# Crop-spraying quadcopter, 50 litres

**Who needs it and why**
- Spraying contractors and larger farms, for wet, steep or tall-crop ground that a tractor can't enter.
- One operator drives it to the field in a pick-up and flies many short sorties a day.

**Spraying and flight**
- Carry 50 kg of liquid in a 50 litre tank.
- Spray at least 14 litres a minute, and drive the drops into the crop.
- Fly for 0.14 h on a charge at 13 kW, the power of loaded hover.
- Total thrust of at least 1.7 times the loaded weight.
- Fly programmed tracks, follow the ground's height and give the pilot a forward view.

**Transport and handling**
- Ready to fly with an empty tank: 70 kg at most.
- Packed for the road: within 1.5 x 1.5 m and 1.0 m high.
- One person packs and unpacks it without tools. Nothing that is set up by hand may come loose in flight.
- Stand on an 8 degree slope with a full tank and the battery out.

**Power supply**
- 68.4 V nominal, to suit the buyers' chargers.
- The battery is changed without tools and fits only the right way round. Taking it out makes the whole craft dead.

**Environment**
- Spray chemicals, dust, sun, rain and a daily rinse.
- Rough landings in stubble.

**Business**
- 120 craft a year.
- A mid-priced professional machine: cost matters, but downtime in the season matters more.
- Processes and suppliers are open. Bought units are welcome where they are proven.

The designer's answer:

## What 50 kg of liquid asks of each rotor

I budget 57 kg for the craft with its battery. Loaded, that is 107 kg, or 107 x 9.81 / 4 = 262 N a rotor in hover. I size each rotor for 520 N at full thrust, which also sets the arm loads.

The rotor is 1,420 mm across. Hover power falls as the diameter grows. A 1,220 mm rotor would need about 13 x 1,420 / 1,220 = 15.1 kW, so 0.14 h would take 2.1 kWh. The 68.4 V, 30 Ah pack holds 2.05 kWh.

The motors stand 1,125 mm from the centre, 1,591 mm from their neighbours, which leaves 171 mm between discs.

## Main choices

| Question | Chosen | Alternative | Why it loses |
|---|---|---|---|
| Transport | Outer arms fold down | Fixed arms | 1.77 m across the pods, even without blades |
| Fold axis | Horizontal, under the tube | Upright pin | Thrust tips the joint across the pin's running clearance |
| Tank | Dropped through the frame | Hung below it | The tank's 503 mm body would end 167 mm above ground, its drain about 105 mm |
| Frame | Box sections on milled corners | Welded frame | Welding softens 6061-T6 at the most loaded corners |
| Nozzles | Two under each rotor | Separate boom | A second structure to fold, partly outside the downwash |

## A hinge that thrust closes

The hinge pin lies 35 mm below the tube's axis and 485 mm inboard of the rotor. Full thrust gives 520 x 0.485 = 252 N m, which presses the butting faces together. With contact near the crown of these faces, 60 mm above the pin, the force is 4.2 kN. The 8 mm pin carries it in double shear at about 42 MPa, under a fifth of the steel's shear yield.

The latch therefore carries only the parked arm and landing shocks. For 6 kg at the rotor and 3 g, that is 6 x 9.81 x 3 x 485 / 75 = 1,140 N. A sprung lever rides over its catch as the arm is raised, and a 4 degree jaw draws the joint tight. The catch pin is eccentric, to take up tolerance and wear. A safety pin enters only when the lever is home.

The arm tubes are 50 x 46 mm carbon. At the root socket's mouth the bending stress is 520 x 717 / 3,480 = 107 MPa. The clamped tube's strength isn't shown; one must be bent until it breaks. Aluminium of that size yields at 276 MPa and would also hold, but would add about 0.9 kg over four arms. The rivets sit at the tube's sides, near the neutral axis.

## Direct drive, and air through the pod

| | Needed | Available |
|---|---|---|
| Hover torque | 16 N m at 1,700 rpm | 18 N m rated |
| Full-thrust torque | 33 N m at 2,400 rpm | 35 N m peak |
| Phase current at 35 N m | 35 / 0.212 = 165 A | 200 A peak |
| Battery socket, hover | 13,000 / 68.4 = 190 A | 350 A |
| Battery socket, full thrust | about 550 A | 700 A for 10 s |

An outrunner needs no reducer. Both torques are estimates within a tenth of the limits (16.6 N m in hover at 61 kg); if a bench run exceeds them, the stator must be longer. Two 6004 bearings guide the shaft, and a retainer under the lower one carries the thrust into the stator carrier. Air enters through the guard's floor, passes the controller's fins and leaves by vents in the bell.

The blades swing on 12 mm steel sleeves held in both hub and top plate. Each blade pulls about 5.2 kN at full speed, an estimate, or 5,200 / 370 = 14 MPa across its eye. Wet nylon's fatigue at that hole must be worked out and spin-tested. The hub screws are reached through the top plate, so a balanced propeller comes off whole.

## Holding a tank that never moulds to size

The tank is rotationally moulded with 3.5 mm walls. Its shoulders rest on rubber pads on the side rails. The screw spacing scatters with shrinkage by about 1.2%, so lid ring, handle and pump bracket have slots that point at the middle of their patterns. Threaded inserts sit in blind bosses and don't pierce the wet wall. Rubber buffers at the sides let the width vary.

The floor falls to the sump at 7 degrees. At 20 degrees the tank would hold about 51 litres, and one that shrinks 1.2% more only about 49. The flatter floor adds 1.61 x 0.38 x 2.44 dm = 1.5 litres and leaves the drain as high above ground.

Two pumps of 8 L/min each feed one side through a flowmeter. Each pod carries two nozzles.

## Standing nose-down with the battery out

Without the battery, the tank pulls the centre of mass forward. I take it cautiously at the middle of the tank's body, 88 mm ahead of centre, and estimate its height at 620 mm. On 8 degrees its line falls at 88 + 620 x tan 8° = 175 mm. With upright front legs and 80 mm bends, the flat of the skid would start at only 152 mm. Leaning them 7 degrees forward moves that point to 212 mm.

## Pieces and processes at 120 craft a year

| Pieces | Material | Process and what it asks |
|---|---|---|
| Frame beams, crossbar | 6061-T6 | Sawn stock; beams jig-drilled |
| Sockets, hinges, pod clamps | 6061-T6 | Milled; cutter radii inside |
| Latch levers | 7075-T6 | Milled, hard anodised |
| Carriers, bells, nozzle posts | 6061-T6 | Turned, then milled or drilled |
| Shafts and hinge pins | 42CrMo4 | Turned; shaft hardened and ground |
| Leg hoops | 6061-T6 tube | Bent soft, then aged |
| Decks, tray, retainers | 5052-H32 | Laser cut, bent where needed |
| Busbars | Copper | Laser cut, tapped, tinned |
| Tank | HDPE | Rotational moulding; generous radii |
| Canopy, chin / power cover | ASA / ABS V0 | Vacuum formed; 3 degree draft |
| Blades, pod covers | PA6-GF30 | Injection moulded; draft and cored roots |
| Tees, guides, hub box | PA12 | Nylon powder printing; no tools |
| Tank pads, cable combs | EPDM | Laser cut |

Each hand of blade and each pod cover reaches 480 a year, enough to consider moulds. Stators, magnet rings, controllers, pumps, carbon tubes, battery and navigation units are bought.

## Cables through a joint that folds

Power leads and one signal cable run inside each arm, with slack at the hinge and rounded liners in its bores. Grommets grip them at both ends. The battery socket feeds two copper busbars under the tray. In the nose, cables are laid into slit rubber combs in the hub box. Hoses stay outside, where a leak can be seen.

## Assembly and service

The frame is bolted first, then legs, battery bay and arms with their pods. The nose decks follow. The tank drops in from above, then pumps and hoses are fitted and tested for leaks. Propellers go on next, then the covers close, and the battery with its hook comes last.

The battery slides down two guides set 14 mm off centre, so it enters one way round. A sprung hook holds it.

## Check against the brief

The longer outer tubes, raised hoses, deeper tank, lid lock, road straps, and lighter pieces or larger pack called for below are still missing from the model that follows, and hold up its release.

| Target | Verdict |
|---|---|
| 50 kg, 50 litres | Not shown: 51 + 1.5 = 52.5 litres. A tank that shrinks 1.2% more holds 52.5 x 0.988³ = 50.6, and walls a fifth too thick take 0.7 of that. It must be drawn deeper; volume is to be tested |
| 14 L/min | Not shown: the pumps are rated 16, but eight 05 tips need 3 x (1.75 / 2)² = 2.3 bar; flow at that pressure and hose losses to be tested |
| Drops driven into the crop | To be tested |
| 0.14 h at 13 kW | Not shown: 1.82 of 2.05 kWh when new; an aged pack's energy at 190 A and its current limit are to be tested |
| Thrust 1.7 times weight | 2,080 / 1,050 = 1.98; to be tested |
| Tracks, ground height, view | Satellite receiver, radar and camera fitted; to be tested |
| 70 kg empty | Met: 57 kg budget; an item sum gives about 61 kg |
| 1.5 x 1.5 x 1.0 m packed | Met: about 1.3 x 1.3 x 0.88 m |
| Packing without tools, joints secure | Joints met in layout: levers with safety pins, undercut battery hook; shocks to be tested. The filler lid still needs a lock. Loading alone is open: 61 - 14 = 47 kg calls for a ramp or hoist |
| 8 degree slope | Met by estimate; to be tested |
| 68.4 V | Met: 18 cells x 3.8 V |
| Battery change and isolation | Met: hand-operated hook, one-way guides, single supply |
| Chemicals, weather, rough landings | Landing in stubble: missed while the hoses hang low. The rest is to be tested |
| Mid price, little downtime | Not costed; repairs are to be timed |

These weak spots stay open:
- At 61 kg, hover would need nearly 14 kW and shorten the flight, so pieces must be lightened or the pack enlarged.
- Rotor tips pass about 20 mm from the canopy's front corners. Arm and blade flex must be checked there. A strike could bring the craft down, so I count this clearance as missed: the outer tubes must be lengthened by what that check asks, which loads hinge and root more.
- Folded arms and blades have no clip, so they need straps for the road, which the model lacks.
- The suction hoses loop down to about 130 mm above ground and can snag. They and the delivery hoses, which hang almost as low, must be shortened and led by elbows no lower than the tank's drain. Their paths and bends must be worked out; the added flow loss is to be tested.
- The anodised nozzle posts and bars are wetted by the spray and need rinsing, above all after copper products. If a soak test pits them, they must become stainless steel.
- On a side slope the tank's flat floor keeps back some liquid, so it must be drained on level ground, if the buyer agrees.
- Four rotors give no reserve if one fails. The flight controller must therefore be set to at most 7 m/s and 5 m above ground, and to cut all drives at 60 degrees of tilt. If the other three push the empty craft at full thrust for 0.5 s before that, at 1,560 / 57 = 27 m/s², it ends up farthest, slide included, when the thrust leans about 60 degrees. It then covers 6 m, reaches 19 m/s sideways and 1.9 m/s upward, and is 5.5 m high. From there it takes 1.3 s to reach the ground and adds 24 m; the rotors reach 2 m further, which makes 32 m. At a friction of 0.5 it slides another 19² / (2 x 0.5 x 9.81) = 37 m. A fence set in the controller must keep the craft more than 69 m from the operator, paths and houses; strips beside them stay unsprayed, which the buyer has yet to answer. The time to cut-off is to be tested, and so is the slide on the ground.

design.py (build123d, millimetres) builds the pieces and their assembly, and ends with product, the parts list, where each made piece names the folder of its shop programs. Its other words: bodies: what moves as one, the first standing still; joins: how the copies of a body hold; joints: a tree, each at 0 in the pose drawn; stops: copies that meet at the end of a range; springs: their two ends; cables: drawn only; order: each copy with the way it comes from, and how far; show: about six seconds of the product at work; carries: the load of its use; yearly: how many are made in a year; spec: the ratings, loads, sizes and flows of such a product; drives: what moves each axis; tools: tool points with their payload; balances: it walks, flies, swims or balances; harnesses: wires and cables with their ends, holds and runs, cut to length. Part 1 of 5:

FILE: design.py
"""Crop-spraying quadcopter of the 50 litre class: four folding arms, 56 inch rotors, two pumps, eight nozzles. The nose points to -y."""
from collections import defaultdict
from functools import cache
from math import asin, atan2, cos, degrees, hypot, radians, sin, sqrt, tan
from typing import NamedTuple

from build123d import *


X, Y, Z = Vector(1, 0, 0), Vector(0, 1, 0), Vector(0, 0, 1)
SIDES = (1, -1)
STANDING = (Align.CENTER, Align.CENTER, Align.MIN)
PITCH = {3: 0.5, 4: 0.7, 5: 0.8, 6: 1.0, 8: 1.25, 10: 1.5}


class Bore(NamedTuple):
    """A hole. kind: "drill", "ream", "flat" (flat floor), "sink" (countersunk), "tap" (through) or "blind" (tapped)."""
    at: tuple
    along: Vector
    d: float
    depth: float
    kind: str = "drill"


def polar(r, count, first=0):
    return [(r * cos(radians(first + k * 360 / count)), r * sin(radians(first + k * 360 / count))) for k in range(count)]


def grid(xs, ys):
    return [(x, y) for x in xs for y in ys]


def both(size):
    return (size, -size)


# ---- Layout
ARM_Z, MOTOR_R, HINGE_R = 700, 1125, 640
ARM_ANGLES = (315, 225, 135, 45)  # front right, front left, rear left, rear right
ROTOR_HANDS = (-1, 1, -1, 1)  # 1 turns anticlockwise from above
ROTOR_ANGLES = (272, 264, 6, 174)
TUBE_D = 50
TUBE_WALL, BEAM_WALL, LEG_WALL, TANK_WALL, GUARD_WALL, SHELL_WALL = 2, 2, 2, 3.5, 2.5, 2

# ---- Centre frame: four box sections plugged onto four corner sockets
FRAME_IN, BEAM_W, BEAM_H, BEAM_HALF = 220, 25, 60, 205
BEAM_MID, FRAME_OUT = FRAME_IN + BEAM_W / 2, FRAME_IN + BEAM_W
FRAME_TOP, FRAME_UNDER = ARM_Z + BEAM_H / 2, ARM_Z - BEAM_H / 2
TENON_END, TENON_PLAY, TENON_HEADROOM = 160, 0.15, 0.45  # the leg socket sets the undersides flush, so the section's tolerance shows above the tenon
TENON_SCREWS = grid((196, 168), both(20))
TRAY_SCREWS, LEG_EAR_X = TENON_SCREWS[2:], 182
RIVET_NUT_D = {4: 6, 5: 7}
DECK_SCREWS_X = (-140, -50, 50, 140)
CABLE_EXIT_X, CABLE_EXIT, TIE_MOUNT_X = 112, (36, 15), 146
TRAY_BOLTS, RAIL_SLEEVE_D = grid((76, 148), both(20)), 8
RAIL_WINDOW_Y, RAIL_WINDOW = 112, (56, 26)
RETAINER_Y, RETAINER_BOLTS, RETAINER_TOP, RETAINER_T = -50, grid(both(20), (20,)), 80, 3
METER_Y, METER_SCREWS = -118, both(30)
METER_WIRE_D, METER_BOOT = 14, 9

# ---- Split sleeve round an arm tube, common to socket and hinge; x runs outward along the arm
SLEEVE_R, SLEEVE_BORE, KEEL_HALF, KEEL_BLEND, SIDE_BLEND = 28, 50.1, 16, 10.5, 6.5  # the seat is anodised, and takes a tube ground to 50 h9
LUG_Z, LUG_SCREW_Z, SLIT, SLIT_SAW_D, SLIT_TOP, LEAD_IN = -39, -33, 2, 63, -21, 0.5
RIVET_D = 4.8

# ---- Arm socket; its origin is where the middles of two beams cross
SOCKET_R = BEAM_MID * sqrt(2)
SOCKET_FACE, SOCKET_FLOOR, SOCKET_END, SOCKET_LUG = 16, 21, 79, 45
SOCKET_SCREWS_X, SOCKET_RIVET_X = (57, 71), 40
CABLE_WAY = (44, 28)
CABLE_SLOT_X = -10

# ---- Folding hinge; its origin is on the arm's axis in the butting faces
FORK_LENGTH, TONGUE_LENGTH, TUBE_STOP, HINGE_BORE = 85, 78, 10, 45
PIN_Z, PIN_D, KNUCKLE_R, KNUCKLE_ROOM, HEEL = -35, 8, 8, 8.5, 20
FORK_GAP, FORK_SLOT, TONGUE_W, BUSH_D, BUSH_FLANGE = 16, 13, 14, 10, (15, 0.9)
HINGE_LUG, HINGE_RIVET_X = 22, 55
FOLD = round(180 - 2 * degrees(atan2(KNUCKLE_R, KNUCKLE_ROOM)), 1)  # the heel meets the fork
CREST_HALF = 9
CATCH, CATCH_D, CATCH_TOP, CATCH_LUG = (-66, 40), 6, 48, (-78, -47)
CATCH_BODY, CATCH_THROW, CATCH_FLATS = 8, 0.6, (5, 3)  # an eccentric: turned by its flats, it takes up tolerance and wear
SAFETY, SAFETY_D, SAFETY_PULL = (-53, 41.5), 5, 34  # the safety pin enters only when the lever is home
PIVOT, PIVOT_D, HORN_TOP, HORN_FLAT, HORN_END = (8, 39), 5, 46, 18, 42
LEVER_HALF, LEVER_GAP, LEVER_PLATE, LEVER_NOSE, LEVER_TAIL, LEVER_BLEND = 14, 18.6, 6, -94, 32, 3.5
LEVER_WAIST, HOOK_TIP, HOOK_RAMP, HOOK_WEDGE = 44, 33, 30, 4
HORN_REST = CATCH_TOP - 0.3  # the lever of a folded arm lies on it, ready to ride over the catch
SPRING_X, SPRING_FLOOR, SPRING_D, SPRING_WIRE, SPRING_SEAT = 25, 31, 8, 1.1, 1
SPRING_LENGTH = CATCH_TOP + SPRING_SEAT - SPRING_FLOOR
HORN_CORNER = (HORN_FLAT - PIVOT[0], HORN_TOP - PIVOT[1])
LEVER_LIFT = round(degrees(asin((CATCH_TOP - PIVOT[1]) / hypot(*HORN_CORNER)) - atan2(HORN_CORNER[1], HORN_CORNER[0])), 1)

# ---- Pod; its origin is where the motor's axis crosses the arm's
CLAMP_FROM, CLAMP_TO, CLAMP_HALF, CLAMP_GAP, CAP_R, CAP_EAR = -137, -94, 36, 0.5, 29, 13
CLAMP_SCREWS = grid((-129, -101), both(31))
POD_PIN_X, POD_PIN_D, POD_PIN_LENGTH, POD_PIN_PRESS = -118, 6, 10, 0.03
PLUG_LENGTH, PLUG_BORE, PLUG_COLLAR = 85, 41, (54, 2)  # the bonded plug backs the tube under the clamp; the clamp stops at its collar
PLATE_Z, PLATE_TOP, PLATE_R, PLATE_HALF, PLATE_TAIL = 30, 38, 72, 62, -138
PHASE_X, PHASE_SLOT, LIGHT_WIRE_X, LIGHT_WIRE_D = -59, (32, 15), -87, 10
ESC_SCREWS, SPACER_SCREWS, LIGHT_SCREWS = grid(both(40), both(40)), grid(both(18), both(52)), grid((-110,), both(18))
MOTOR_SCREWS = polar(43, 4, 22.5)
GUARD_SEAM, GUARD_FLOOR, COLLAR_TOP = 25, -45, 45
GUARD_ROWS = [(70, GUARD_FLOOR), (83, -16), (88, GUARD_SEAM)]
NOSE_ROWS, NOSE_END = [(27, GUARD_FLOOR), (40, -22), (42, GUARD_SEAM)], -144
HOSE_NOTCH, HOSE_NOTCH_END = 14, -100
NOSE_BEVEL, GUARD_RECESS = 18, (18, 68, -24)  # the recess in each flank: half its length, its y and its top
GUARD_CORNER, NOSE_ROOT = GUARD_WALL / 2, 2  # the radii of the bowl's inside corners, and where the nose meets it
COLLAR_VENTS, COLLAR_VENT_D, LAMP_PANEL = (-18, 0, 18), 3, (50, 21, 0.6)
COLLAR_R, COLLAR_MOUTH, COLLAR_SCREW, COLLAR_NOTCH = 78, 68, (-30, 34), 8
LAMP_FRONT, LAMP_TOP, LAMP_SCREW, LENS_HALF, LENS_TOP, LAMP_RIBS_Y = -79, 66, (-127, 52), 29, 61, (-24, -12, 0, 12, 24)
LAMP_LINTEL, LAMP_GATE, GATE_RELIEF = PLATE_TOP + 1.5, (6, 1.8), (20, 2.5)
BELLY_T, BELLY_R = 2.5, 64
# Cooling air comes in through the guard's floor, passes the controller's fins, the plate and the carrier, and is thrown out by the bell's vents
AIR_HOLES, AIR_HOLE_D, AIR_SLOT, AIR_SLOT_PITCH = [(36, 0), *grid((-30, 12), both(28))], 28, (21, 4.5), 7.5
BELLY_Z = GUARD_FLOOR + GUARD_WALL
SPACER_LENGTH = PLATE_Z - BELLY_Z - BELLY_T

# ---- Motor, in the pod's heights
BEARING_BORE, BEARING_D, BEARING_W, BEARING_LIP = 20, 42, 12, 37  # 6004
BEARINGS_Z, JOURNAL_D, SEAT_D = (36, 70), BEARING_BORE + 0.01, BEARING_D - 0.01  # k6 and M7
CARRIER_PILOT, CARRIER_FOOT, CARRIER_TOP, CARRIER_VENTS, CARRIER_VENT_D = 49, 100, 85, polar(35, 8), 18
STATOR_BORE, STATOR_D, STATOR_Z, STATOR_H, STATOR_TEETH = 96, 136, 56, 25, 36
RING_BORE, RING_D, POLES = 137.4, 146, 42
BELL_D, BELL_Z, BELL_TOP, BELL_ROOF, BELL_NECK = 150, 47, 102, 97, 143
VENTS, VENT_Z, VENT_H, VENT_CUTTER, VENT_DEPTH = 14, 91, 5, 32, 7
FLANGE_D, FLANGE_Z, SHAFT_SHOULDER, PILOT_D, PILOT_TOP = 54, 89, 26, 16, 107
HUB_SCREWS, BELL_SCREWS = polar(20, 4, 45), polar(20, 2, 90)
RETAINER_H = 4

# ---- Propeller
BLADE_PIVOT, HUB_W, HUB_D, HUB_H, HUB_SEAT = 40, 44, 58, 17, 7
ROOT_D, ROOT_T, WASHER_T, PIVOT_SLEEVE_D, PIVOT_SEAT, TOP_PLATE_T = 40, 18, 1, 12, 5, 5
HUB_TOP = BELL_TOP + HUB_H
HUB_SCREW_WAY = 10  # through top plate and hub, so that the balanced propeller goes on and off whole
TOP_PLATE_Z = HUB_TOP + ROOT_T + 2 * WASHER_T
WAVE_FREE, WAVE_SET = 2.5, 2.2  # DIN 137 B 12, of 1.2 strip: its height free and fitted
PIVOT_TOP = TOP_PLATE_Z + TOP_PLATE_T + WAVE_SET
# from the pivot: span, chord, thickness, pitch angle, y and z of the leading edge
# The shank thickens into the root, and rises so that the blade's pull cancels the moment of its lift: 15 MPa there in loaded hover, 27 at full thrust
# The blade is drawn as moulded, without its sag at rest
BLADE_ROWS = [(10, 33, 15, 0, 16.5, 0), (40, 57, 13.5, 6, 26, 3), (70, 80, 10, 15, 32, 10), (110, 102, 6.7, 19, 38, 16),
              (170, 108, 6, 18, 40, 21), (260, 98, 5.8, 15, 37, 20), (360, 84, 5.5, 12.5, 32, 15), (460, 70, 4.8, 11, 26, 7),
              (550, 57, 4, 9.5, 20, -4), (610, 46, 3.2, 8.5, 14, -13), (650, 32, 2.6, 8, 4, -23), (670, 16, 2, 8, -8, -30)]
CAMBER, TRAILING_EDGE = 0.035, 0.8
ROOT_WALL, EYE_WEB, EYE_GROOVE, EYE_GROOVE_R, EYE_GROOVE_END = 4, 3.4, 4.5, 13, 80  # a groove in each face cores out the back of the eye
SHANK_POCKET = [(6, 13.5), (20, 15.5), (60, 27), (140, 32), (140, -32), (60, -25), (6, -13.5)]  # under the shank, between ribs that fan out from the eye
SHANK_RIBS, SHANK_RIBS_FROM, SHANK_RUN_OUT = (-7, 0, 7), (-48, 0), 0.6
BLADE_SWING = (-116, 127)  # back to the hub, forward to the top plate

# ---- Nozzle bar and guard foot; heights from the guard's floor
POST_X, POST_D, POST_BULGE, POST_END, POST_PORT_Z, POST_SCREWS_Y = -49, 20, 36, -80, -24, both(5.5)
BAR_Z, BAR_D, BAR_WALL, BAR_HALF, NOZZLE_X, BAR_SKEW, BAR_DROOP = -61, 16, 2, 78, 127, 45, 8
FOOT_ROWS = [(0, 28, 26), (-12, 21, 20), (-40, 18, 17), (-80, 16, 16), (-100, 19, 16), (-118, 32, 16), (-134, 32, 14), (-145, 24, 10)]  # z, long, wide
FOOT_EYE, FOOT_EYE_Z, FOOT_SCREWS_X = (24, 10), -122, both(5)
REDUCER_R, REDUCER_Z, REDUCER_HALF, REDUCER_D, SADDLE_LENGTH, HOSE_TIE_R = 936, -39, 22, 15, 14, 460

# ---- Landing gear
LEG_D, LEG_X, SPLAY, LEG_BEND = 40, 220, 14, 80
LEG_RAKE, LEG_KNEE = 7, -100  # the front legs lean forward, so that a full tank stands on a slope with the battery out
LEG_DROP = (FRAME_UNDER - LEG_D / 2) / cos(radians(SPLAY))
LEG_TOE = -BEAM_MID - (LEG_DROP + LEG_KNEE) * tan(radians(LEG_RAKE))
LEG_RING, LEG_FLOOR, LEG_MOUTH, LEG_LUG, LEG_LUG_HALF, LEG_EAR, LEG_EAR_Z, LEG_SEAT = 24, -16, -62, -33, 11, -48, -2, 8
LEG_CLAMP_SCREWS = grid((-28,), (-38, -54))
LEG_BORE = LEG_D + 0.2  # for drawn tube, 40 +- 0.1
CROSSBAR_D, CROSSBAR_WALL, CROSSBAR_AT = 20, 1.5, 40  # degrees up the rear bend
TEE_LENGTH, TEE_R, TEE_SOCKET, TEE_SCREW, TEE_EAR = 30, 25, (46, 76), 30, 8

# ---- Tank
TANK_FRONT, TANK_REAR, TANK_EDGE = -213, 38, 12  # its depth gives 50 litres
SUMP_Z, SHOULDER_Z, TANK_TOP, BROW_TOP = 325, 738, 828, 842
TANK_ROWS = [(42, SUMP_Z), (203, 345), (208, SHOULDER_Z), (FRAME_OUT, SHOULDER_Z), (FRAME_OUT, TANK_TOP)]
BROW_HALF, BROW_FRONT, BROW_TIP, BROW_PROUD = 150, -312, -350, 4
RECESS_HALF, RECESS_Z, RECESS_DEPTH, TANK_SEAM = 138, (472, 655), 14, 0.6
TANK_RIBS, TANK_RIB, TANK_RIB_DEPTH = grid((-100, 0, 100), (600,)), (44, 390), 12  # they keep the rear wall from bulging
FILLER_Y, FILLER_D, LID_RING_D, LID_RING_H, LID_D, LID_H = -92, 160, 210, 23, 188, 14
LID_SCREWS = polar(97, 6)
OUTLET_D, LEVEL_Y, LEVEL_D = 27, -150, 16
SPARE_INSERTS, PUMP_INSERTS = grid(both(146), (393, 462)), grid(both(47), (385, 440))
INSERT_D, INSERT_LENGTH, INSERT_DEPTH = 9, 13, 15  # each is set hot into a blind moulded boss, so the wall stays closed
SHRINK_TRAVEL = 2.5  # the tank's shrinkage scatters by 1.2%, so what is screwed to its inserts has slots
PACKER_T, BUFFER_T, TANK_SLEEVE = 6, 8, 12  # the tank floats between two rubber buffers, and may be 4 wider or narrower
HANDLE_Y, HANDLE_HALF, HANDLE_RISE, HANDLE_W, HANDLE_T = -305, 84, 14, 16, 5
PAD_LENGTH, PAD_W = 200, 14
PUMP_X, PUMP_Y, PUMP_Z, PUMP_H, PUMP_HALF, PUMP_PORT = 47, -257, 357, 119, 35, (13, 12)
PUMP_SCREWS, PUMP_EAR = grid(both(36), (62, 98)), 3.5
BRACKET_T, BRACKET_HALF, BRACKET_Z, BRACKET_GAP = 5, 89, (15, 111), (5, 38)  # heights from the pumps' undersides
BRACKET_WELL, BRACKET_SEAT = 11, 2  # the screws' heads lie sunk behind the pumps

# ---- Nose
SHELL_DRAFT, SHELL_EDGE, SHELL_GAP = 3, 7, 0.4
PANEL_SEAL, PANEL_SEAL_SET, GASKET_T, GASKET_SET = 1.5, 1.3, 3, 2  # rubber and closed-cell foam, free and squeezed
BROW_GAP, BROW_SEAL_W, ROOF_SEAL_T, BROW_SEAL_PRESS, AERIAL_SEAL_BORE = 4, 16, 6, 2.5, 19
CREASE_Z, CANOPY_REAR, CANOPY_SLOPE, NOSE_TOP = 742, -222, 10, 798
CANOPY_PLAN = [(89, -450), (245, -320)]
CHIN_ROWS, CHIN_REAR, CHIN_BEVEL = [(129, 597), (135, 713), (160, CREASE_Z)], -248, 20
CHIN_Z = CHIN_ROWS[0][1]
CHIN_CUT, CHIN_CORNER, CHIN_SCREWS = (74, -408), 8, grid(both(88), (-290, -396))
CANOPY_SCREWS_Y, CANOPY_SCREW_Z = (-245, -292), 758
PUCK_Y, PUCK_D, PUCK_H, PUCK_SCREWS = -398, 80, 13, polar(28, 3, 90)
BUTTON, AERIAL, AERIAL_D, AERIAL_TOP, MAST_H, WHIP = (106, -362), (207, -264), 21, 856, 65, (-240, 815)
DECK_T, DECK_BEND, DECK_TAB_TOP = 3, 4, 768
DECK_PLAN, DECK_SLOT, DECK_WING = [(82, -436), (136, -391)], (172, -246), -304
DECK_WIRE_HOLES, DECK_WIRE_D = grid(both(95), (-399,)), 26
LOWER_DECK_T, LOWER_DECK_HALF, LOWER_DECK_Y = 4, 99, (-412, -FRAME_OUT)
DECK_POST_X, DECK_POST_D, KNEE_T, KNEE_LEG, KNEE_TIP, KNEE_DEPTHS = 62, 10, 8, 14, -388, (16, 36)  # two knees on the front bulkhead carry both decks
DECK_POSTS, KNEE_BOLTS = grid(both(DECK_POST_X), (-398,)), grid(both(DECK_POST_X), both(20))
KNEE_TOP_SCREWS, KNEE_FEET = grid(both(DECK_POST_X), (-300, -378)), grid(both(DECK_POST_X), (-FRAME_OUT - KNEE_LEG / 2,))
HUB_Y, HUB_BOARD, HUB_BOX, HUB_BOX_H, HUB_WALL, HUB_BOARD_Z, HUB_BOSS_D = -324, (140, 112), (146, 118), 69, 2.5, 14, 8
HUB_RIM, HUB_RIM_H, HUB_RIM_R, COMB_HALF, COMB_SLIT = (158, 123), 14, 7, 50, 0.3
HUB_BOARD_SCREWS, HUB_FOOT_SCREWS, HUB_LID_SCREWS_Y = grid((-64, 0, 64), both(50)), [*grid(both(64), (30,)), (12, -46)], both(36)
HUB_SOCKETS_Y, BOARD_T, COMB_Z = both(39), 1.6, HUB_BOX_H - HUB_RIM_H / 2
COMBS = {"Rear": {"Flowmeter 2": (-42, 3.2), "Flowmeter 1": (-19.5, 3.2), "Payload": (8.5, 6.3), "Trunk": (38, 6.4)},  # each cable's x and diameter
         "Front": {"RTK": (-41, 3.4), "Radar": (-20, 3.4), "Controller": (0, 3.4), "Camera": (20, 3.2), "Radio": (39, 3.2)}}
CONTROLLER_Y, MODULE_AT = -398, (110, -362)
RADAR_AT, RADAR_SCREWS, CAMERA_AT, STALK_H, STALK, STALK_SCREWS = (-42, -372), grid(both(45), (-14,)), (68, -362), 71, (34, 24), grid((-32,), both(13)) + grid((6,), both(34))
RADAR_EAR, STALK_FLANGE = 2.5, 4.5
SENSOR_WIRE_HOLE, SENSOR_WIRE_D = (24, -395.5), 20

# ---- Battery bay
BAY_Y, BATTERY, TRAY_Z, TRAY_T, TRAY_BEND, TRAY_HALF, TRAY_WALL_Y, TRAY_TOP, TRAY_LIP = 134, (260, 150, 300), 520, 2.5, 3, 84, (64, 186), 729, 22
TRAY_UNDER = TRAY_Z - TRAY_T
GROMMETS, GROMMET_D = grid(both(184), (-4, 36)), 24
TRUNK_GROMMET, THROTTLE_GROMMET = grid(both(184), (-42,))
SOCKET_WINDOW, SOCKET_FLANGE, SOCKET_SCREWS, SOCKET_EAR = (42, 72), (68, 84), grid(both(28), both(15)), 3
GUIDE_H, GUIDE_W, GUIDE_FOOT, GUIDE_LEAD, GUIDE_SCREWS = 190, 40, 30, 28, grid((20,), both(12))
GUIDE_Y = 14  # off centre, so that the pack fits one way round only
BUSBAR_Y, BUSBAR_Z, BUSBAR_T, BUSBAR_W, BUSBAR_HALF, BUSBAR_HEAD = 28, 490, 6, 20, 92, (22, 42)
BUSBAR_LUGS, BUSBAR_SCREWS_X, PILLAR_X, PILLAR_H, LUG_T = grid(both(82), both(11)), both(11), 34, 16, 1.5
POWER_BOARD, TRUNK_HEADER = (84, 84), (28, 11)
POWER_BOX, POWER_BOX_H, POWER_FLANGE, POWER_SCREWS = (416, 130), 86, (432, 160), grid(range(-192, 193, 96), both(72))
POWER_DRAINS = grid(both(170), (0,))
# The battery's hook, as y and z from its pivot: the pack pushes it back, and its spring snaps it over an undercut ledge
PAWL_AT, PAWL_W, PAWL_FOOT, PAWL_TOE, PAWL_UNDERCUT, PAWL_PLAY = (217, FRAME_TOP + 16), 16, -10, (-16, 42), 17, 0.5
PAWL_NIB, PAWL_SPRING, CLEVIS_HALF, CLEVIS_TOP, CLEVIS_SCREWS_X = (27, -4), (16, -13), 32, 7, both(24)
PAWL_SWING = round(degrees(asin(-PAWL_FOOT / hypot(*PAWL_NIB)) + atan2(PAWL_NIB[1], PAWL_NIB[0])), 1)  # the nib meets the clevis


# ======== Features that many pieces share; each works in the open builder

def drill(bores):
    for b in bores:
        with Locations(Plane(b.at, z_dir=b.along)):
            Cylinder(b.d / 2, b.depth, align=STANDING, mode=Mode.SUBTRACT)
            if b.kind == "blind":
                Cylinder((b.d - PITCH[b.d]) / 2, b.depth + 3 * PITCH[b.d], align=STANDING, mode=Mode.SUBTRACT)
            if b.kind == "sink":
                Cone(sink_d(b) / 2, 0, sink_d(b) / 2, align=STANDING, mode=Mode.SUBTRACT)


def sink_d(bore):
    return round(2.24 * int(bore.d), 2)  # ISO 10642


def rod(d, start, way, length, mode=Mode.ADD):
    with Locations(Plane(start, z_dir=way)):
        Cylinder(d / 2, length, align=STANDING, mode=mode)


def block(xs, ys, zs, r=0, mode=Mode.ADD):
    with BuildSketch(Plane.XY.offset(min(zs))) as plan, Locations((sum(xs) / 2, sum(ys) / 2)):
        size = abs(xs[1] - xs[0]), abs(ys[1] - ys[0])
        RectangleRounded(*size, r) if r else Rectangle(*size)
    extrude(plan.sketch, abs(zs[1] - zs[0]), mode=mode)


def hexagon(flats, start, way, length, mode=Mode.ADD):
    with BuildSketch(Plane(start, z_dir=way)) as plan:
        RegularPolygon(flats / 2, 6, major_radius=False)
    extrude(plan.sketch, length, mode=mode)


def outline(points, mode=Mode.ADD):
    area = sum(a[0] * b[1] - b[0] * a[1] for a, b in zip(points, [*points[1:], points[0]]))
    Polygon(*(points if area > 0 else points[::-1]), align=None, mode=mode)


def mirrored(points):
    return [*points, *[(-x, y) for x, y in points[::-1]]]


def round_corners(sketch, points, r):
    fillet([sketch.vertices().sort_by_distance((*p, 0))[0] for p in points], r)


def spin(profile, mode=Mode.ADD):
    """Revolves (radius, z) points about z."""
    with BuildSketch(Plane.XZ) as section:
        outline(profile)
    revolve(section.sketch, Axis.Z, mode=mode)


def ring_profile(bore, d, z0, z1, edge=0.3):
    return [(bore / 2, z0), (d / 2 - edge, z0), (d / 2, z0 + edge), (d / 2, z1 - edge), (d / 2 - edge, z1), (bore / 2, z1)]


def turned(profile, bores=()):
    with BuildPart() as p:
        spin(profile)
        drill(bores)
    return p.part


def through(points, d, z, depth, kind="drill"):
    """Holes that go down from height z, or up if depth is negative."""
    return [Bore((x, y, z), -Z if depth > 0 else Z, d, abs(depth), kind) for x, y in points]


def radial_slots(points, width, z, depth):
    """Slots that go down from height z and point at their pattern's middle: the pattern may shrink or grow, and the piece stays centred."""
    middle_x, middle_y = (sum(c) / len(points) for c in zip(*points))
    with BuildSketch(Plane.XY.offset(z)) as plan:
        for x, y in points:
            with Locations((x, y)):
                SlotCenterToCenter(SHRINK_TRAVEL, width, rotation=degrees(atan2(y - middle_y, x - middle_x)))
    extrude(plan.sketch, -depth, mode=Mode.SUBTRACT)


def shifted(points, by):
    return [(x + by[0], y + by[1]) for x, y in points]


# ======== Canopy, chin and tank, in the product's own coordinates

def roof(lift=0.0, x=0.0, y=CANOPY_PLAN[0][1]):
    """The canopy's sloping top above (x, y)."""
    slope = radians(CANOPY_SLOPE)
    return Plane((x, y, NOSE_TOP + (y - CANOPY_PLAN[0][1]) * tan(slope)), X, (0, -sin(slope), cos(slope))).offset(lift)


def flank(side, y, z):
    """The outside of the canopy's side wall."""
    lean = radians(SHELL_DRAFT)
    return Plane((side * (CANOPY_PLAN[1][0] - (z - CREASE_Z) * tan(lean)), y, z), Y * side, (side * cos(lean), 0, sin(lean)))


def nose_plan(z, inset, rear):
    with BuildSketch(Plane.XY.offset(z)) as plan:
        outline(mirrored([*CANOPY_PLAN, (CANOPY_PLAN[1][0], rear)]))
        offset(amount=-inset, kind=Kind.INTERSECTION)
    return plan.sketch


@cache
def canopy_body(inset, past=12):
    """The canopy filled, running past its trim lines."""
    with BuildPart() as p:
        extrude(nose_plan(CREASE_Z - past, inset - past * tan(radians(SHELL_DRAFT)), CANOPY_REAR + 2 * past), 130, taper=SHELL_DRAFT)
        split(bisect_by=roof(-inset), keep=Keep.BOTTOM)
        fillet(p.edges().filter_by(lambda e: e.center().Z > CREASE_Z), SHELL_EDGE - inset)
    return p.part


def brow_plan(z, grow, rear):
    with BuildSketch(Plane.XY.offset(z)) as plan:
        with BuildLine():
            ThreePointArc((-BROW_HALF, BROW_FRONT), (0, BROW_TIP), (BROW_HALF, BROW_FRONT))
            Polyline(*mirrored([(BROW_HALF, BROW_FRONT), (BROW_HALF, rear)]))
        make_face()
        fillet(plan.vertices(), 2 * TANK_EDGE)
        if grow:
            offset(amount=grow)
    return plan.sketch


def into(plane, d, depth, kind="drill", at=(0, 0)):
    return Bore(tuple(plane.from_local_coords(at)), -plane.z_dir, d, depth, kind)


CANOPY_BORES = [*[into(flank(s, y, CANOPY_SCREW_Z), 4.5, 4) for s, y in grid(SIDES, CANOPY_SCREWS_Y)], into(flank(1, *WHIP), 6.5, 4),
                *[into(roof(y=PUCK_Y), 3.4, 4, at=at) for at in PUCK_SCREWS], into(roof(y=PUCK_Y), 14, 4), into(roof(0, *BUTTON), 12.2, 4)]


def make_canopy():
    with BuildPart() as p:
        add(canopy_body(0))
        add(canopy_body(SHELL_WALL), mode=Mode.SUBTRACT)
        block(both(300), (-500, CANOPY_REAR), (CREASE_Z, 900), mode=Mode.INTERSECT)
        extrude(brow_plan(CREASE_Z, BROW_GAP, 0), 130, mode=Mode.SUBTRACT)
        drill(CANOPY_BORES + through(grid(both(AERIAL[0]), AERIAL[1:]), AERIAL_D + 2, AERIAL_TOP, 50))
    return p.part


def make_brow_seal():
    """Lies flat; x and y are those of the roof above the product's origin."""
    slope, depth = radians(CANOPY_SLOPE), SHELL_WALL + ROOF_SEAL_T / 2
    along = lambda y: y / cos(slope) - depth * tan(slope)
    with BuildSketch() as brow:
        with BuildLine():
            ThreePointArc((-BROW_HALF, along(BROW_FRONT)), (0, along(BROW_TIP)), (BROW_HALF, along(BROW_FRONT)))
            Polyline(*mirrored([(BROW_HALF, along(BROW_FRONT)), (BROW_HALF, 0)]))
        make_face()
        fillet(brow.vertices(), 2 * TANK_EDGE)
    with BuildPart() as p:
        with BuildSketch():
            offset(brow.sketch, BROW_SEAL_W, mode=Mode.ADD)
            offset(brow.sketch, -BROW_SEAL_PRESS, mode=Mode.SUBTRACT)
            outline(mirrored([(300, -500), (300, along(CANOPY_REAR))]), Mode.INTERSECT)
        extrude(amount=ROOF_SEAL_T)
    return p.part


def make_antenna_seal():
    return turned(ring_profile(AERIAL_SEAL_BORE, 36, 0, ROOF_SEAL_T, 0.1))


@cache
def chin_body(inset, past=6):
    """The chin filled, running past its trim lines."""
    (x1, z1), (x2, z2) = CHIN_ROWS[1:]
    top = CREASE_Z + past
    with BuildPart() as p:
        extrude(nose_plan(top, inset - past * tan(radians(SHELL_DRAFT)), CHIN_REAR + CHIN_BEVEL + 2 * past), -160, taper=SHELL_DRAFT)
        with BuildSketch(Plane.XZ):
            outline(mirrored([*CHIN_ROWS[:2], (2 * x2 - x1, 2 * z2 - z1)]))
            if inset:
                offset(amount=-inset, kind=Kind.INTERSECTION)
        extrude(amount=500, mode=Mode.INTERSECT)
        chamfer(p.edges().group_by(Axis.Z)[0], CHIN_BEVEL - 0.55 * inset)
        fillet(p.edges().filter_by(lambda e: e.center().Z < top - 1), SHELL_EDGE - inset / 2)
    return p.part


CHIN_BORES = through(CHIN_SCREWS, RIVET_NUT_D[4], CHIN_Z, -4)


def make_chin():
    with BuildPart() as p:
        add(chin_body(0))
        add(chin_body(SHELL_WALL), mode=Mode.SUBTRACT)
        block(both(300), (-500, CHIN_REAR), (500, CREASE_Z - SHELL_GAP), mode=Mode.INTERSECT)
        block(both(CHIN_CUT[0]), (CHIN_CUT[1], 0), (CHIN_Z - 1, CHIN_Z + 4), CHIN_CORNER, Mode.SUBTRACT)
        drill(CHIN_BORES)
    return p.part


@cache
def tank_body(inset):
    with BuildPart() as brow:
        extrude(brow_plan(SHOULDER_Z + inset, -inset, TANK_REAR - TANK_EDGE - 2), BROW_TOP - SHOULDER_Z - 2 * inset)
        split(bisect_by=roof(BROW_PROUD - inset), keep=Keep.BOTTOM)
        fillet(brow.edges().filter_by(Axis.X).group_by(Axis.Z)[-1].sort_by(Axis.Y)[0], 100 - inset)
        fillet(brow.edges().filter_by(Axis.X).group_by(Axis.Y)[-1], 8 - inset)
    with BuildPart() as p:
        with BuildSketch(Plane.XZ.offset(inset - TANK_REAR)) as front:
            outline(mirrored(TANK_ROWS))
            waist = mirrored(TANK_ROWS[2:3])
            round_corners(front, [c for c in mirrored(TANK_ROWS) if c not in waist], TANK_EDGE + 1)
            round_corners(front, waist, 6)
            if inset:
                offset(amount=-inset)
        extrude(amount=TANK_REAR - TANK_FRONT - 2 * inset)
        fillet(p.edges().filter_by(Plane.XZ), TANK_EDGE - inset)
        with BuildSketch(Plane.XZ.offset(-TANK_FRONT - inset)), Locations((0, sum(RECESS_Z) / 2)):
            RectangleRounded(2 * RECESS_HALF + 0.8 * inset, RECESS_Z[1] - RECESS_Z[0] + 0.8 * inset, 20)
        extrude(amount=-RECESS_DEPTH, taper=45, mode=Mode.SUBTRACT)
        with BuildSketch(Plane.XZ.offset(inset - TANK_REAR)), Locations(*TANK_RIBS):
            RectangleRounded(*(size + 0.8 * inset for size in TANK_RIB), 18)
        extrude(amount=TANK_RIB_DEPTH, taper=45, mode=Mode.SUBTRACT)
        add(brow.part)
        fillet(p.edges(Select.NEW), 1.5 + inset)
    return p.part


TANK_INSERTS = [*[Plane((x, TANK_FRONT, z), z_dir=-Y) for x, z in SPARE_INSERTS + PUMP_INSERTS],
                *[Plane((s * FRAME_OUT, RETAINER_Y, ARM_Z + RETAINER_TOP), z_dir=X * s) for s in SIDES],
                *[roof(BROW_PROUD, x, HANDLE_Y) for x in both(HANDLE_HALF)], *[Plane((x, FILLER_Y + y, BROW_TOP)) for x, y in LID_SCREWS]]
INSERT_SEAT = [(0, -INSERT_DEPTH), (INSERT_D / 2 - 2, -INSERT_DEPTH), (INSERT_D / 2, -INSERT_LENGTH), (INSERT_D / 2, 0), (0, 0)]
SUMP_BORES = through([(0, FILLER_Y)], OUTLET_D, SUMP_Z, -6) + through([(0, LEVEL_Y)], LEVEL_D + 0.4, SUMP_Z, -6)


def tank_room():
    r, depth = INSERT_D / 2 + TANK_WALL, INSERT_DEPTH + TANK_WALL
    with BuildPart() as boss:
        with BuildSketch(Plane.XZ) as section:
            outline([(0, 0), (0, -depth), (r, -depth), (r, -TANK_WALL - 0.7), (r + 1.7, 1 - TANK_WALL), (r + 1.7, 0)])
            round_corners(section, [(r, -depth)], r - 1.5)
        revolve(axis=Axis.Z)
    with BuildPart() as p:
        add(tank_body(TANK_WALL))
        with Locations(*TANK_INSERTS):
            add(boss.part, mode=Mode.SUBTRACT)
    return p.part


def tank_skin():
    """The tank filled, with the seats of its inserts."""
    seat = turned(INSERT_SEAT)
    with BuildPart() as p:
        add(tank_body(0))
        floor = TANK_FRONT + RECESS_DEPTH
        block(both(TANK_SEAM), (floor - TANK_SEAM, floor), (RECESS_Z[0] + RECESS_DEPTH + 1, RECESS_Z[1] - RECESS_DEPTH - 1))
        with Locations(*TANK_INSERTS):
            add(seat, mode=Mode.SUBTRACT)
    return p.part


def make_tank():
    with BuildPart() as p:
        add(tank_skin())
        add(tank_room(), mode=Mode.SUBTRACT)
        drill(SUMP_BORES + through([(0, FILLER_Y)], FILLER_D, BROW_TOP, 6))
    return p.part


def make_tank_handle():
    foot = HANDLE_HALF - HANDLE_W / 2
    with BuildPart() as p:
        with BuildSketch(Plane.XZ):
            with BuildLine():
                for z in (0, HANDLE_T):
                    ThreePointArc((-foot, z), (0, HANDLE_RISE + z), (foot, z))
                for x in both(foot):
                    Line((x, 0), (x, HANDLE_T))
            make_face()
        extrude(amount=HANDLE_W / 2, both=True)
        fillet(p.edges().filter_by(GeomType.CIRCLE), 1.5)
        for s in SIDES:
            block((s * (foot - 4), s * (foot + HANDLE_W)), both(HANDLE_W / 2 + 1), (0, HANDLE_T - 1), 4)
        radial_slots(grid(both(HANDLE_HALF), (0,)), 5.5, HANDLE_T, HANDLE_T)
    return p.part


# ======== Pod covers, in the pod's coordinates

def inset_rows(rows, inset):
    """A wall of (half width, z) rows moved inward; its floor rises with it."""
    slopes = [(b[0] - a[0]) / (b[1] - a[1]) for a, b in zip(rows, rows[1:])]
    (r0, z0), (r1, z1), (r2, z2) = rows
    low, high = (inset * hypot(1, s) for s in slopes)
    knee = (low - high) / (slopes[0] - slopes[1])
    return [(r0 + inset * slopes[0] - low, z0 + inset), (r1 + knee * slopes[1] - high, z1 + knee), (r2 - high, z2)]


@cache
def bowl_body(inset):
    rows, nose = inset_rows(GUARD_ROWS, inset), inset_rows(NOSE_ROWS, inset)
    hollow_r, ridge_r = GUARD_CORNER + inset, GUARD_CORNER + GUARD_WALL - inset
    half, y, top = GUARD_RECESS
    with BuildPart() as recesses:
        with BuildSketch(Plane.XY.offset(GUARD_FLOOR)), Locations(*grid((0,), both(y + 15))):
            RectangleRounded(2 * (half + inset), 30 + 2 * inset, 3 + inset)
        extrude(amount=top + inset - GUARD_FLOOR, taper=3)
        fillet(recesses.edges().group_by(Axis.Z)[-1], hollow_r)
    with BuildPart() as p:
        with BuildSketch(Plane.YZ) as section:
            outline(mirrored(nose))
            round_corners(section, mirrored(nose[1:2]), 12 - inset)
        extrude(amount=NOSE_END)
        with BuildSketch(Plane.XZ) as section:
            outline([(0, rows[0][1]), *rows, (0, GUARD_SEAM)])
            round_corners(section, rows[1:2], 50 - inset)
        revolve(axis=Axis.Z)
        fillet(p.edges(Select.NEW), NOSE_ROOT + inset)
        fillet(p.faces().sort_by(Axis.Z)[0].edges().sort_by(Axis.X)[1:], 10 - inset)
        split(bisect_by=Plane((NOSE_END + inset + 0.01, 0, GUARD_SEAM), z_dir=(1, 0, tan(radians(3)))))
        split(bisect_by=Plane((NOSE_END + NOSE_BEVEL, 0, GUARD_FLOOR), z_dir=(1, 0, 1)).offset(inset))
        fillet(p.edges().filter_by(lambda e: e.center().X < NOSE_END + NOSE_BEVEL + GUARD_WALL and e.center().Z < GUARD_SEAM - 1), ridge_r)
        add(recesses.part, mode=Mode.SUBTRACT)
        fillet(p.edges(Select.NEW), GUARD_CORNER)
    return p.part


BELLY_HOLES = SPACER_SCREWS + grid((POST_X,), POST_SCREWS_Y) + grid(FOOT_SCREWS_X, (0,))


def make_guard_bowl():
    with BuildPart() as p:
        add(bowl_body(0))
        add(bowl_body(GUARD_WALL), mode=Mode.SUBTRACT)
        with BuildSketch(Plane.YZ.offset(NOSE_END - 1)):
            Circle(TUBE_D / 2 + 0.5)
            outline(mirrored([(TUBE_D / 2 + 0.45, -2), (TUBE_D / 2 + 2, GUARD_SEAM + 1)]))
            outline(mirrored([(HOSE_NOTCH / 2, GUARD_FLOOR - 1), (HOSE_NOTCH / 2 + 2, 0)]))
        extrude(amount=NOSE_BEVEL + 1, mode=Mode.SUBTRACT)
        block((NOSE_END - 10, HOSE_NOTCH_END), both(HOSE_NOTCH / 2), (GUARD_FLOOR - 1, BELLY_Z + 1), 6, Mode.SUBTRACT)
        with BuildSketch(Plane.XY.offset(GUARD_FLOOR)), Locations(*AIR_HOLES), GridLocations(0, AIR_SLOT_PITCH, 1, 3):
            SlotOverall(*AIR_SLOT)
        extrude(amount=GUARD_WALL, mode=Mode.SUBTRACT)
        drill(through(BELLY_HOLES, 4.5, BELLY_Z, GUARD_WALL))
    return p.part


@cache
def collar_body(inset):
    slope = (GUARD_ROWS[-1][0] - COLLAR_R) / (COLLAR_TOP - GUARD_SEAM)
    wall = inset * hypot(1, slope)
    with BuildPart() as p:
        with BuildSketch(Plane.XZ) as section:
            shoulder = (COLLAR_R + inset * slope - wall, COLLAR_TOP - inset)
            outline([(0, GUARD_SEAM), (GUARD_ROWS[-1][0] - wall, GUARD_SEAM), shoulder, (0, shoulder[1])])
            round_corners(section, [shoulder], 5 - inset)
        revolve(axis=Axis.Z)
    return p.part


def collar_notches(wall):
    """The two recesses for the collar's screws, grown by the wall round them."""
    with BuildPart() as p:
        with BuildSketch(Plane.XY.offset(COLLAR_SCREW[1] - COLLAR_NOTCH / 2 - wall)), Locations(*grid(COLLAR_SCREW[:1], both(COLLAR_SEAT + 15))):
            Rectangle(COLLAR_NOTCH + 2 * wall, 30 + 2 * wall)
        extrude(amount=20, taper=-0.6)
    return p.part


COLLAR_SEAT = PLATE_HALF + GUARD_WALL
COLLAR_BORES = [*[Bore((COLLAR_SCREW[0], s * (COLLAR_SEAT + 0.1), COLLAR_SCREW[1]), Y * -s, 3.4, 3) for s in SIDES],
                *[Bore((*polar(COLLAR_R + 6, 1, a)[0], COLLAR_SCREW[1] + 1), Vector(*polar(-1, 1, a)[0], 0), COLLAR_VENT_D, 6) for a in COLLAR_VENTS]]


def make_guard_collar(drilled=True):
    with BuildPart() as bosses:
        add(collar_notches(GUARD_WALL - 0.1))
        add(collar_body(1), mode=Mode.INTERSECT)
    with BuildPart() as p:
        add(collar_body(0))
        add(collar_body(GUARD_WALL), mode=Mode.SUBTRACT)
        with BuildSketch(Plane.XY.offset(GUARD_SEAM)):
            Circle(COLLAR_MOUTH)
            Rectangle(200, 2 * PLATE_HALF - 2, mode=Mode.INTERSECT)
        extrude(amount=30, mode=Mode.SUBTRACT)
        add(bosses.part)
        with BuildSketch(Plane.YZ.offset(LAMP_FRONT + 0.5)):
            outline(mirrored([(NOSE_ROWS[-1][0] + 1, GUARD_SEAM), (NOSE_ROWS[-1][0], COLLAR_TOP)]))
        extrude(amount=-20, mode=Mode.SUBTRACT)
        block((-100, -60), both(CLAMP_HALF + 3), (GUARD_SEAM, PLATE_TOP + 0.5), mode=Mode.SUBTRACT)
        block((-100, -60), both(GATE_RELIEF[0] / 2), (GUARD_SEAM, LAMP_LINTEL + GATE_RELIEF[1]), mode=Mode.SUBTRACT)
        add(collar_notches(0), mode=Mode.SUBTRACT)
        drill(COLLAR_BORES if drilled else [])
    return p.part


@cache
def lamp_body(inset):
    with BuildPart() as p:
        with BuildSketch(Plane.XY.offset(GUARD_SEAM)), Locations(((NOSE_END + LAMP_FRONT) / 2, 0)):
            Rectangle(LAMP_FRONT - NOSE_END - 2 * inset, 2 * (NOSE_ROWS[-1][0] - inset))
        extrude(amount=LAMP_TOP - GUARD_SEAM - inset, taper=3)
        fillet(p.edges().filter_by(lambda e: e.center().Z > GUARD_SEAM + 1), 5 - inset)
        if not inset:
            with BuildSketch(Plane.XY.offset(LAMP_TOP)), Locations(*grid(((NOSE_END + LAMP_FRONT) / 2,), LAMP_RIBS_Y)):
                Rectangle(44, 3)
            extrude(amount=1.2, taper=15)
            with BuildSketch(Plane.XY.offset(GUARD_SEAM)), Locations(((NOSE_END + LAMP_FRONT) / 2, 0)):
                Rectangle(LAMP_PANEL[0], 2 * (NOSE_ROWS[-1][0] + LAMP_PANEL[2]))
            extrude(amount=LAMP_PANEL[1], taper=3)
    return p.part


def lamp_flank(side):
    lean = radians(3)
    return Plane((LAMP_SCREW[0], side * (NOSE_ROWS[-1][0] - (LAMP_SCREW[1] - GUARD_SEAM) * tan(lean)), LAMP_SCREW[1]), z_dir=(0, side * cos(lean), sin(lean)))


LAMP_BORES = [into(lamp_flank(s), 3.4, 4) for s in SIDES]


def make_lamp_hood(drilled=True):
    with BuildPart() as p:
        add(lamp_body(0))
        add(lamp_body(GUARD_WALL), mode=Mode.SUBTRACT)
        for x, half, top in ((NOSE_END - 1, LENS_HALF + 0.5, LENS_TOP), (LAMP_FRONT - 7, CLAMP_HALF + 0.5, LAMP_LINTEL)):
            with BuildSketch(Plane.YZ.offset(x)):
                outline(mirrored([(half + 1, GUARD_SEAM - 1), (half, top)]))
            extrude(amount=8, mode=Mode.SUBTRACT)
        block((LAMP_FRONT - 2, LAMP_FRONT), both(LAMP_GATE[0] / 2), (LAMP_LINTEL, LAMP_LINTEL + LAMP_GATE[1]))
        drill(LAMP_BORES if drilled else [])
    return p.part


def make_guard_foot():
    with BuildPart() as p:
        for z, long, wide in FOOT_ROWS:
            with BuildSketch(Plane.XY.offset(z)):
                RectangleRounded(wide, long, 0.42 * wide)
        loft()
        with BuildSketch(Plane.YZ), Locations((0, FOOT_EYE_Z)):
            SlotOverall(*FOOT_EYE, rotation=90)
        extrude(amount=20, both=True, mode=Mode.SUBTRACT)
        drill(through(grid(FOOT_SCREWS_X, (0,)), 3.2, 0, 16))
    return p.part


# ======== Propeller

def aerofoil(row, hand):
    """Upper and lower side of a blade section, from the leading edge back."""
    span, chord, thick, angle, lead, rise = row
    back, up = Vector(0, -hand * cos(radians(angle)), -sin(radians(angle))), Vector(0, -hand * sin(radians(angle)), cos(radians(angle)))
    arch = CAMBER * chord * min(angle / 6, 1)
    stations = [(k / 7) ** 2 for k in range(8)]
    half = lambda u: 1.3 * (thick - TRAILING_EDGE / 3) * sqrt(u) * (1 - u) + TRAILING_EDGE / 2 * u
    return [[Vector(span, hand * lead, rise) + back * (chord * u) + up * (4 * arch * u * (1 - u) + s * half(u)) for u in stations] for s in SIDES]


ROOT_PROFILE = [(PIVOT_SLEEVE_D / 2 + 0.1, -ROOT_T / 2), (ROOT_D / 2 - 0.3, -ROOT_T / 2), (ROOT_D / 2, 0.2), (ROOT_D / 2 - 0.3, ROOT_T / 2), (PIVOT_SLEEVE_D / 2 + 0.1, ROOT_T / 2)]


@cache
def wing(hand):
    with BuildPart() as p:
        sections = []
        for row in BLADE_ROWS:
            upper, lower = aerofoil(row, hand)
            skin = Edge.make_spline(upper[:0:-1] + lower, parameters=list(range(2 * len(upper) - 1)))
            sections.append(Face(Wire([skin, Edge.make_line(lower[-1], upper[-1])])))
        loft(sections)
    return p.part


def shank_cores(hand):
    """They leave the blade's upper skin whole, and ribs along its pull."""
    with BuildPart() as reach:
        add(Pos(0, 0, -ROOT_WALL) * Rot(0, SHANK_RUN_OUT, 0) * wing(1))
        rod(ROOT_D - 2 * ROOT_WALL, (0, 0, -ROOT_T / 2 - ROOT_WALL), Z, ROOT_T)
        rod(ROOT_D + 2, (0, 0, -ROOT_T / 2 - ROOT_WALL), Z, ROOT_T / 2)
    with BuildPart() as p:
        with BuildSketch(Plane.XY.offset(-ROOT_T / 2 - 1)) as pockets:
            outline(SHANK_POCKET)
            Circle(PIVOT_SLEEVE_D / 2 + ROOT_WALL, mode=Mode.SUBTRACT)
            with Locations(SHANK_RIBS_FROM):
                for angle in SHANK_RIBS:
                    Rectangle(500, ROOT_WALL, angle, mode=Mode.SUBTRACT)
            fillet(pockets.vertices(), 1)
        extrude(amount=30, taper=1)
        add(reach.part, mode=Mode.INTERSECT)
        if hand < 0:
            mirror(about=Plane.XZ, mode=Mode.REPLACE)
    return p.part


def blade(hand):
    with BuildPart() as p:
        add(wing(hand))
        spin(ROOT_PROFILE)
        add(shank_cores(hand), mode=Mode.SUBTRACT)
        for s in SIDES:
            with BuildSketch(Plane.XY.offset(s * ROOT_T / 2)):
                SlotArc(Edge.make_circle(EYE_GROOVE_R, start_angle=EYE_GROOVE_END, end_angle=360 - EYE_GROOVE_END), EYE_GROOVE)
            extrude(amount=-s * (ROOT_T - EYE_WEB) / 2, taper=1, mode=Mode.SUBTRACT)
    return p.part


# Blades are paired within 0.2 g, and each propeller and each bell is balanced to ISO 21940 G6.3 before it is fitted
def make_blade_ccw():
    return blade(1)


def make_blade_cw():
    return blade(-1)


BLADE_PIVOTS = grid(both(BLADE_PIVOT), (0,))
HUB_BORES = [*through([(0, 0)], PILOT_D, HUB_TOP, HUB_H, "ream"), *through(HUB_SCREWS, 5.5, HUB_TOP, HUB_H), *through(HUB_SCREWS, HUB_SCREW_WAY, HUB_TOP, HUB_H - HUB_SEAT, "flat"),
             *through(BLADE_PIVOTS, 8, HUB_TOP, HUB_H, "tap"), *through(BLADE_PIVOTS, PIVOT_SLEEVE_D + 0.05, HUB_TOP, PIVOT_SEAT, "flat")]

def make_propeller_hub():
    with BuildPart() as p:
        with BuildSketch(Plane.XY.offset(BELL_TOP)) as plan:
            SlotCenterToCenter(2 * BLADE_PIVOT, HUB_W)
            Circle(HUB_D / 2)
            round_corners(plan, grid(both(sqrt(HUB_D ** 2 - HUB_W ** 2) / 2), both(HUB_W / 2)), 20)
        extrude(amount=HUB_H)
        drill(HUB_BORES)
    return p.part


TOP_PLATE_BORES = through(BLADE_PIVOTS, PIVOT_SLEEVE_D + 0.1, TOP_PLATE_T, TOP_PLATE_T)


def make_top_plate():
    with BuildPart() as p:
        with BuildSketch() as plan:
            SlotCenterToCenter(2 * BLADE_PIVOT, ROOT_D)
            Circle(HUB_D / 2)
            round_corners(plan, grid(both(sqrt(HUB_D ** 2 - ROOT_D ** 2) / 2), both(ROOT_D / 2)), 10)
            Circle(PILOT_D / 2, mode=Mode.SUBTRACT)
            with Locations(*HUB_SCREWS):
                Circle(HUB_SCREW_WAY / 2, mode=Mode.SUBTRACT)
        extrude(amount=TOP_PLATE_T)
        drill(TOP_PLATE_BORES)
    return p.part


def make_blade_washer():
    with BuildPart() as p:
        Cylinder(ROOT_D / 2 - 2, WASHER_T, align=STANDING)
        Hole(PIVOT_SLEEVE_D / 2 + 0.2)
    return p.part


# The sleeve carries the blade's pull, 5.2 kN at top speed, into hub and top plate. The screw clamps it solid, and a wave washer gives the blade its drag
PIVOT_SLEEVE = ring_profile(8.2, PIVOT_SLEEVE_D, HUB_TOP - PIVOT_SEAT, PIVOT_TOP)


def make_pivot_sleeve():
    return turned(PIVOT_SLEEVE)


# ======== Centre frame; beams lie along x with their outer face toward -y

def beam(bores, slot_planes=(), slot=None):
    with BuildPart() as p:
        with BuildSketch(Plane.YZ):
            Rectangle(BEAM_W, BEAM_H)
            Rectangle(BEAM_W - 2 * BEAM_WALL, BEAM_H - 2 * BEAM_WALL, mode=Mode.SUBTRACT)
        extrude(amount=BEAM_HALF, both=True)
        drill(bores)
        for plane in slot_planes:
            with BuildSketch(plane):
                SlotOverall(*slot)
            extrude(amount=-BEAM_WALL, mode=Mode.SUBTRACT)
    return p.part


def across_beam(points, d, depth):
    return [Bore((x, -BEAM_W / 2, z), Y, d, depth) for x, z in points]


BEAM_BORES = across_beam(mirrored(TENON_SCREWS), 6.2, BEAM_W) + through(grid(both(LEG_EAR_X), (0,)), 6.6, -BEAM_H / 2, -3)
FRONT_BEAM_BORES = BEAM_BORES + through(grid(DECK_SCREWS_X, (0,)), RIVET_NUT_D[5], BEAM_H / 2, 3) + across_beam(KNEE_BOLTS, 5.3, BEAM_W) + across_beam(KNEE_BOLTS, RAIL_SLEEVE_D + 0.1, 3)
REAR_BEAM_BORES = BEAM_BORES + through(grid(CLEVIS_SCREWS_X, (0,)), RIVET_NUT_D[5], BEAM_H / 2, 3)
RAIL_BOLTS = TRAY_BOLTS + shifted(RETAINER_BOLTS, (RETAINER_Y, 0))


def rail_bores(side):
    bolts = [(side * y, z) for y, z in RAIL_BOLTS]
    meter = through([(side * (METER_Y + y), 0) for y in METER_SCREWS], RIVET_NUT_D[5], -BEAM_H / 2, -3) + through([(side * METER_Y, 0)], METER_WIRE_D, -BEAM_H / 2, -3)
    return BEAM_BORES + across_beam(bolts, 5.3, BEAM_W) + across_beam(bolts, RAIL_SLEEVE_D + 0.1, 3) + meter


def rail(side):
    return beam(rail_bores(side), [Plane((side * RAIL_WINDOW_Y, BEAM_W / 2, 0), X, Y)], RAIL_WINDOW)


def make_right_rail():
    return rail(1)


def make_left_rail():
    return rail(-1)


def make_front_bulkhead():
    return beam(FRONT_BEAM_BORES, [Plane((x, 0, -BEAM_H / 2), X, -Z) for x in both(CABLE_EXIT_X)], CABLE_EXIT)


def make_rear_bulkhead():
    return beam(REAR_BEAM_BORES)


def sleeve_section(crest=False):
    """A sleeve seen along the arm: its keel takes the clamp screws, its crest the latch."""
    with BuildSketch() as end:
        Circle(SLEEVE_R)
        for half, way in ((KEEL_HALF, -1), (CREST_HALF, 1))[:1 + crest]:
            outline(mirrored([(half, 0), (half, way * 50)]))
            round_corners(end, grid(both(half), (way * sqrt(SLEEVE_R ** 2 - half ** 2),)), KEEL_BLEND)
    return Plane.YZ * end.sketch


def split_seat(floor, mouth, slit_end):
    """The tube's bore with its lead-in, and the sawn slit under it."""
    way = X if floor > mouth else -X
    rod(SLEEVE_BORE, (mouth, 0, 0), way, abs(floor - mouth), Mode.SUBTRACT)
    with Locations(Plane((mouth, 0, 0), z_dir=way)):
        Cone(SLEEVE_BORE / 2 + LEAD_IN, SLEEVE_BORE / 2 - LEAD_IN, 2 * LEAD_IN, align=STANDING, mode=Mode.SUBTRACT)
    with BuildSketch(Plane.XZ) as cut, Locations(((mouth + slit_end) / 2, SLIT_TOP - SLIT_SAW_D / 2)):
        SlotCenterToCenter(abs(mouth - slit_end), SLIT_SAW_D)
    extrude(cut.sketch, SLIT / 2, both=True, mode=Mode.SUBTRACT)


def clamp_bores(points, half):
    return [b for x, z in points for b in (Bore((x, half, z), -Y, 4.5, half), Bore((x, -SLIT / 2, z), -Y, 4, half - SLIT / 2, "tap"))]


def rivet_bores(x, r=SLEEVE_R):
    return [Bore((x, s * r, 0), Y * -s, RIVET_D + 0.1, 5) for s in SIDES]


def on_tenon(along, across, side):
    """A point of the socket's plan, along a beam from the corner and across it outward."""
    return (across - along) / sqrt(2), side * (across + along) / sqrt(2)


SOCKET_CLAMP = clamp_bores(grid(SOCKET_SCREWS_X, (LUG_SCREW_Z,)), KEEL_HALF)
TENON_HALF, TENON_TOP, TENON_UNDER = BEAM_W / 2 - BEAM_WALL - TENON_PLAY, BEAM_H / 2 - BEAM_WALL - TENON_HEADROOM, TENON_PLAY + BEAM_WALL - BEAM_H / 2
TENON_BORES = [Bore((*on_tenon(BEAM_MID - x, TENON_HALF, s), z), Vector(-1, -s, 0).normalized(), 6, 2 * TENON_HALF, "tap") for x, z in TENON_SCREWS for s in SIDES]
SOCKET_UNDER_BORES = [*through([(0, 0)], 8, -BEAM_H / 2, -(BEAM_H - CABLE_WAY[1]) / 2, "tap"),
                      *through([on_tenon(BEAM_MID - LEG_EAR_X, 0, s) for s in SIDES], 6, TENON_UNDER, CABLE_WAY[1] / 2 + TENON_UNDER, "tap")]


def make_arm_socket():
    shoulder, tip = BEAM_MID - BEAM_HALF, BEAM_MID - TENON_END
    with BuildPart() as boss:
        extrude(sleeve_section(), SOCKET_END)
        with BuildSketch(Plane.XZ) as side:
            outline([(SOCKET_FACE, 30), (SOCKET_FACE, -BEAM_H / 2), (SOCKET_LUG - 10, -BEAM_H / 2), (SOCKET_LUG + 4, LUG_Z), (SOCKET_END, LUG_Z), (SOCKET_END, 30)])
            round_corners(side, [(SOCKET_LUG - 10, -BEAM_H / 2)], SIDE_BLEND)
            round_corners(side, [(SOCKET_LUG + 4, LUG_Z), (SOCKET_END, LUG_Z)], 4)
        extrude(amount=30, both=True, mode=Mode.INTERSECT)
    with BuildPart() as p:
        with BuildSketch() as plan:
            flank_points = [(shoulder - 7, TENON_HALF), (tip - 1, TENON_HALF), (tip, TENON_HALF - 1), (tip, 1 - TENON_HALF), (tip - 1, -TENON_HALF), (shoulder - 4, -TENON_HALF)]
            left = [(SOCKET_FACE, 30), (8, 30), *[on_tenon(a, c, 1) for a, c in flank_points]]
            outline(left + [(x, -y) for x, y in left[::-1]])
            round_corners(plan, [on_tenon(*flank_points[k], s) for k in (0, 5) for s in SIDES], 8.5)
        extrude(amount=BEAM_H / 2, both=True)
        for s, up in grid(SIDES, SIDES):
            with BuildSketch(Plane.XY.offset(TENON_TOP if up > 0 else TENON_UNDER)):
                outline([on_tenon(a, c, s) for a, c in ((shoulder, 20), (tip + 1, 20), (tip + 1, -20), (shoulder, -20))])
            extrude(amount=up * 5, mode=Mode.SUBTRACT)
        add(boss.part)
        split_seat(SOCKET_FLOOR, SOCKET_END, SOCKET_LUG)
        block((-80, CABLE_SLOT_X), both(80), both(CABLE_WAY[1] / 2), mode=Mode.SUBTRACT)
        with BuildSketch(Plane.YZ.offset(CABLE_SLOT_X)):
            SlotOverall(*CABLE_WAY)
        extrude(amount=SOCKET_FLOOR - CABLE_SLOT_X, mode=Mode.SUBTRACT)
        drill(SOCKET_CLAMP + TENON_BORES + SOCKET_UNDER_BORES + rivet_bores(SOCKET_RIVET_X))
    return p.part


# ======== Folding hinge and latch

FORK_SCREWS, TONGUE_SCREWS = grid((6 - FORK_LENGTH, 16 - FORK_LENGTH), (LUG_SCREW_Z,)), grid((TONGUE_LENGTH - 6, TONGUE_LENGTH - 16), (LUG_SCREW_Z,))
FORK_BORES = [*clamp_bores(FORK_SCREWS, KEEL_HALF), Bore((0, KEEL_HALF, PIN_Z), -Y, PIN_D, 2 * KEEL_HALF, "ream"),
              Bore((CATCH[0], CREST_HALF, CATCH[1] - CATCH_THROW), -Y, CATCH_BODY, 2 * CREST_HALF, "ream"), Bore((SAFETY[0], CREST_HALF, SAFETY[1]), -Y, SAFETY_D + 1, 2 * CREST_HALF)]
CATCH_LOCK = [Bore((CATCH_LUG[0], 0, CATCH[1] - CATCH_THROW), X, 5, 9, "tap")]
TONGUE_BORES = [*clamp_bores(TONGUE_SCREWS, KEEL_HALF), Bore((0, TONGUE_W / 2, PIN_Z), -Y, BUSH_D, TONGUE_W, "ream"),
                Bore((PIVOT[0], CREST_HALF, PIVOT[1]), -Y, PIVOT_D, 2 * CREST_HALF, "ream")]
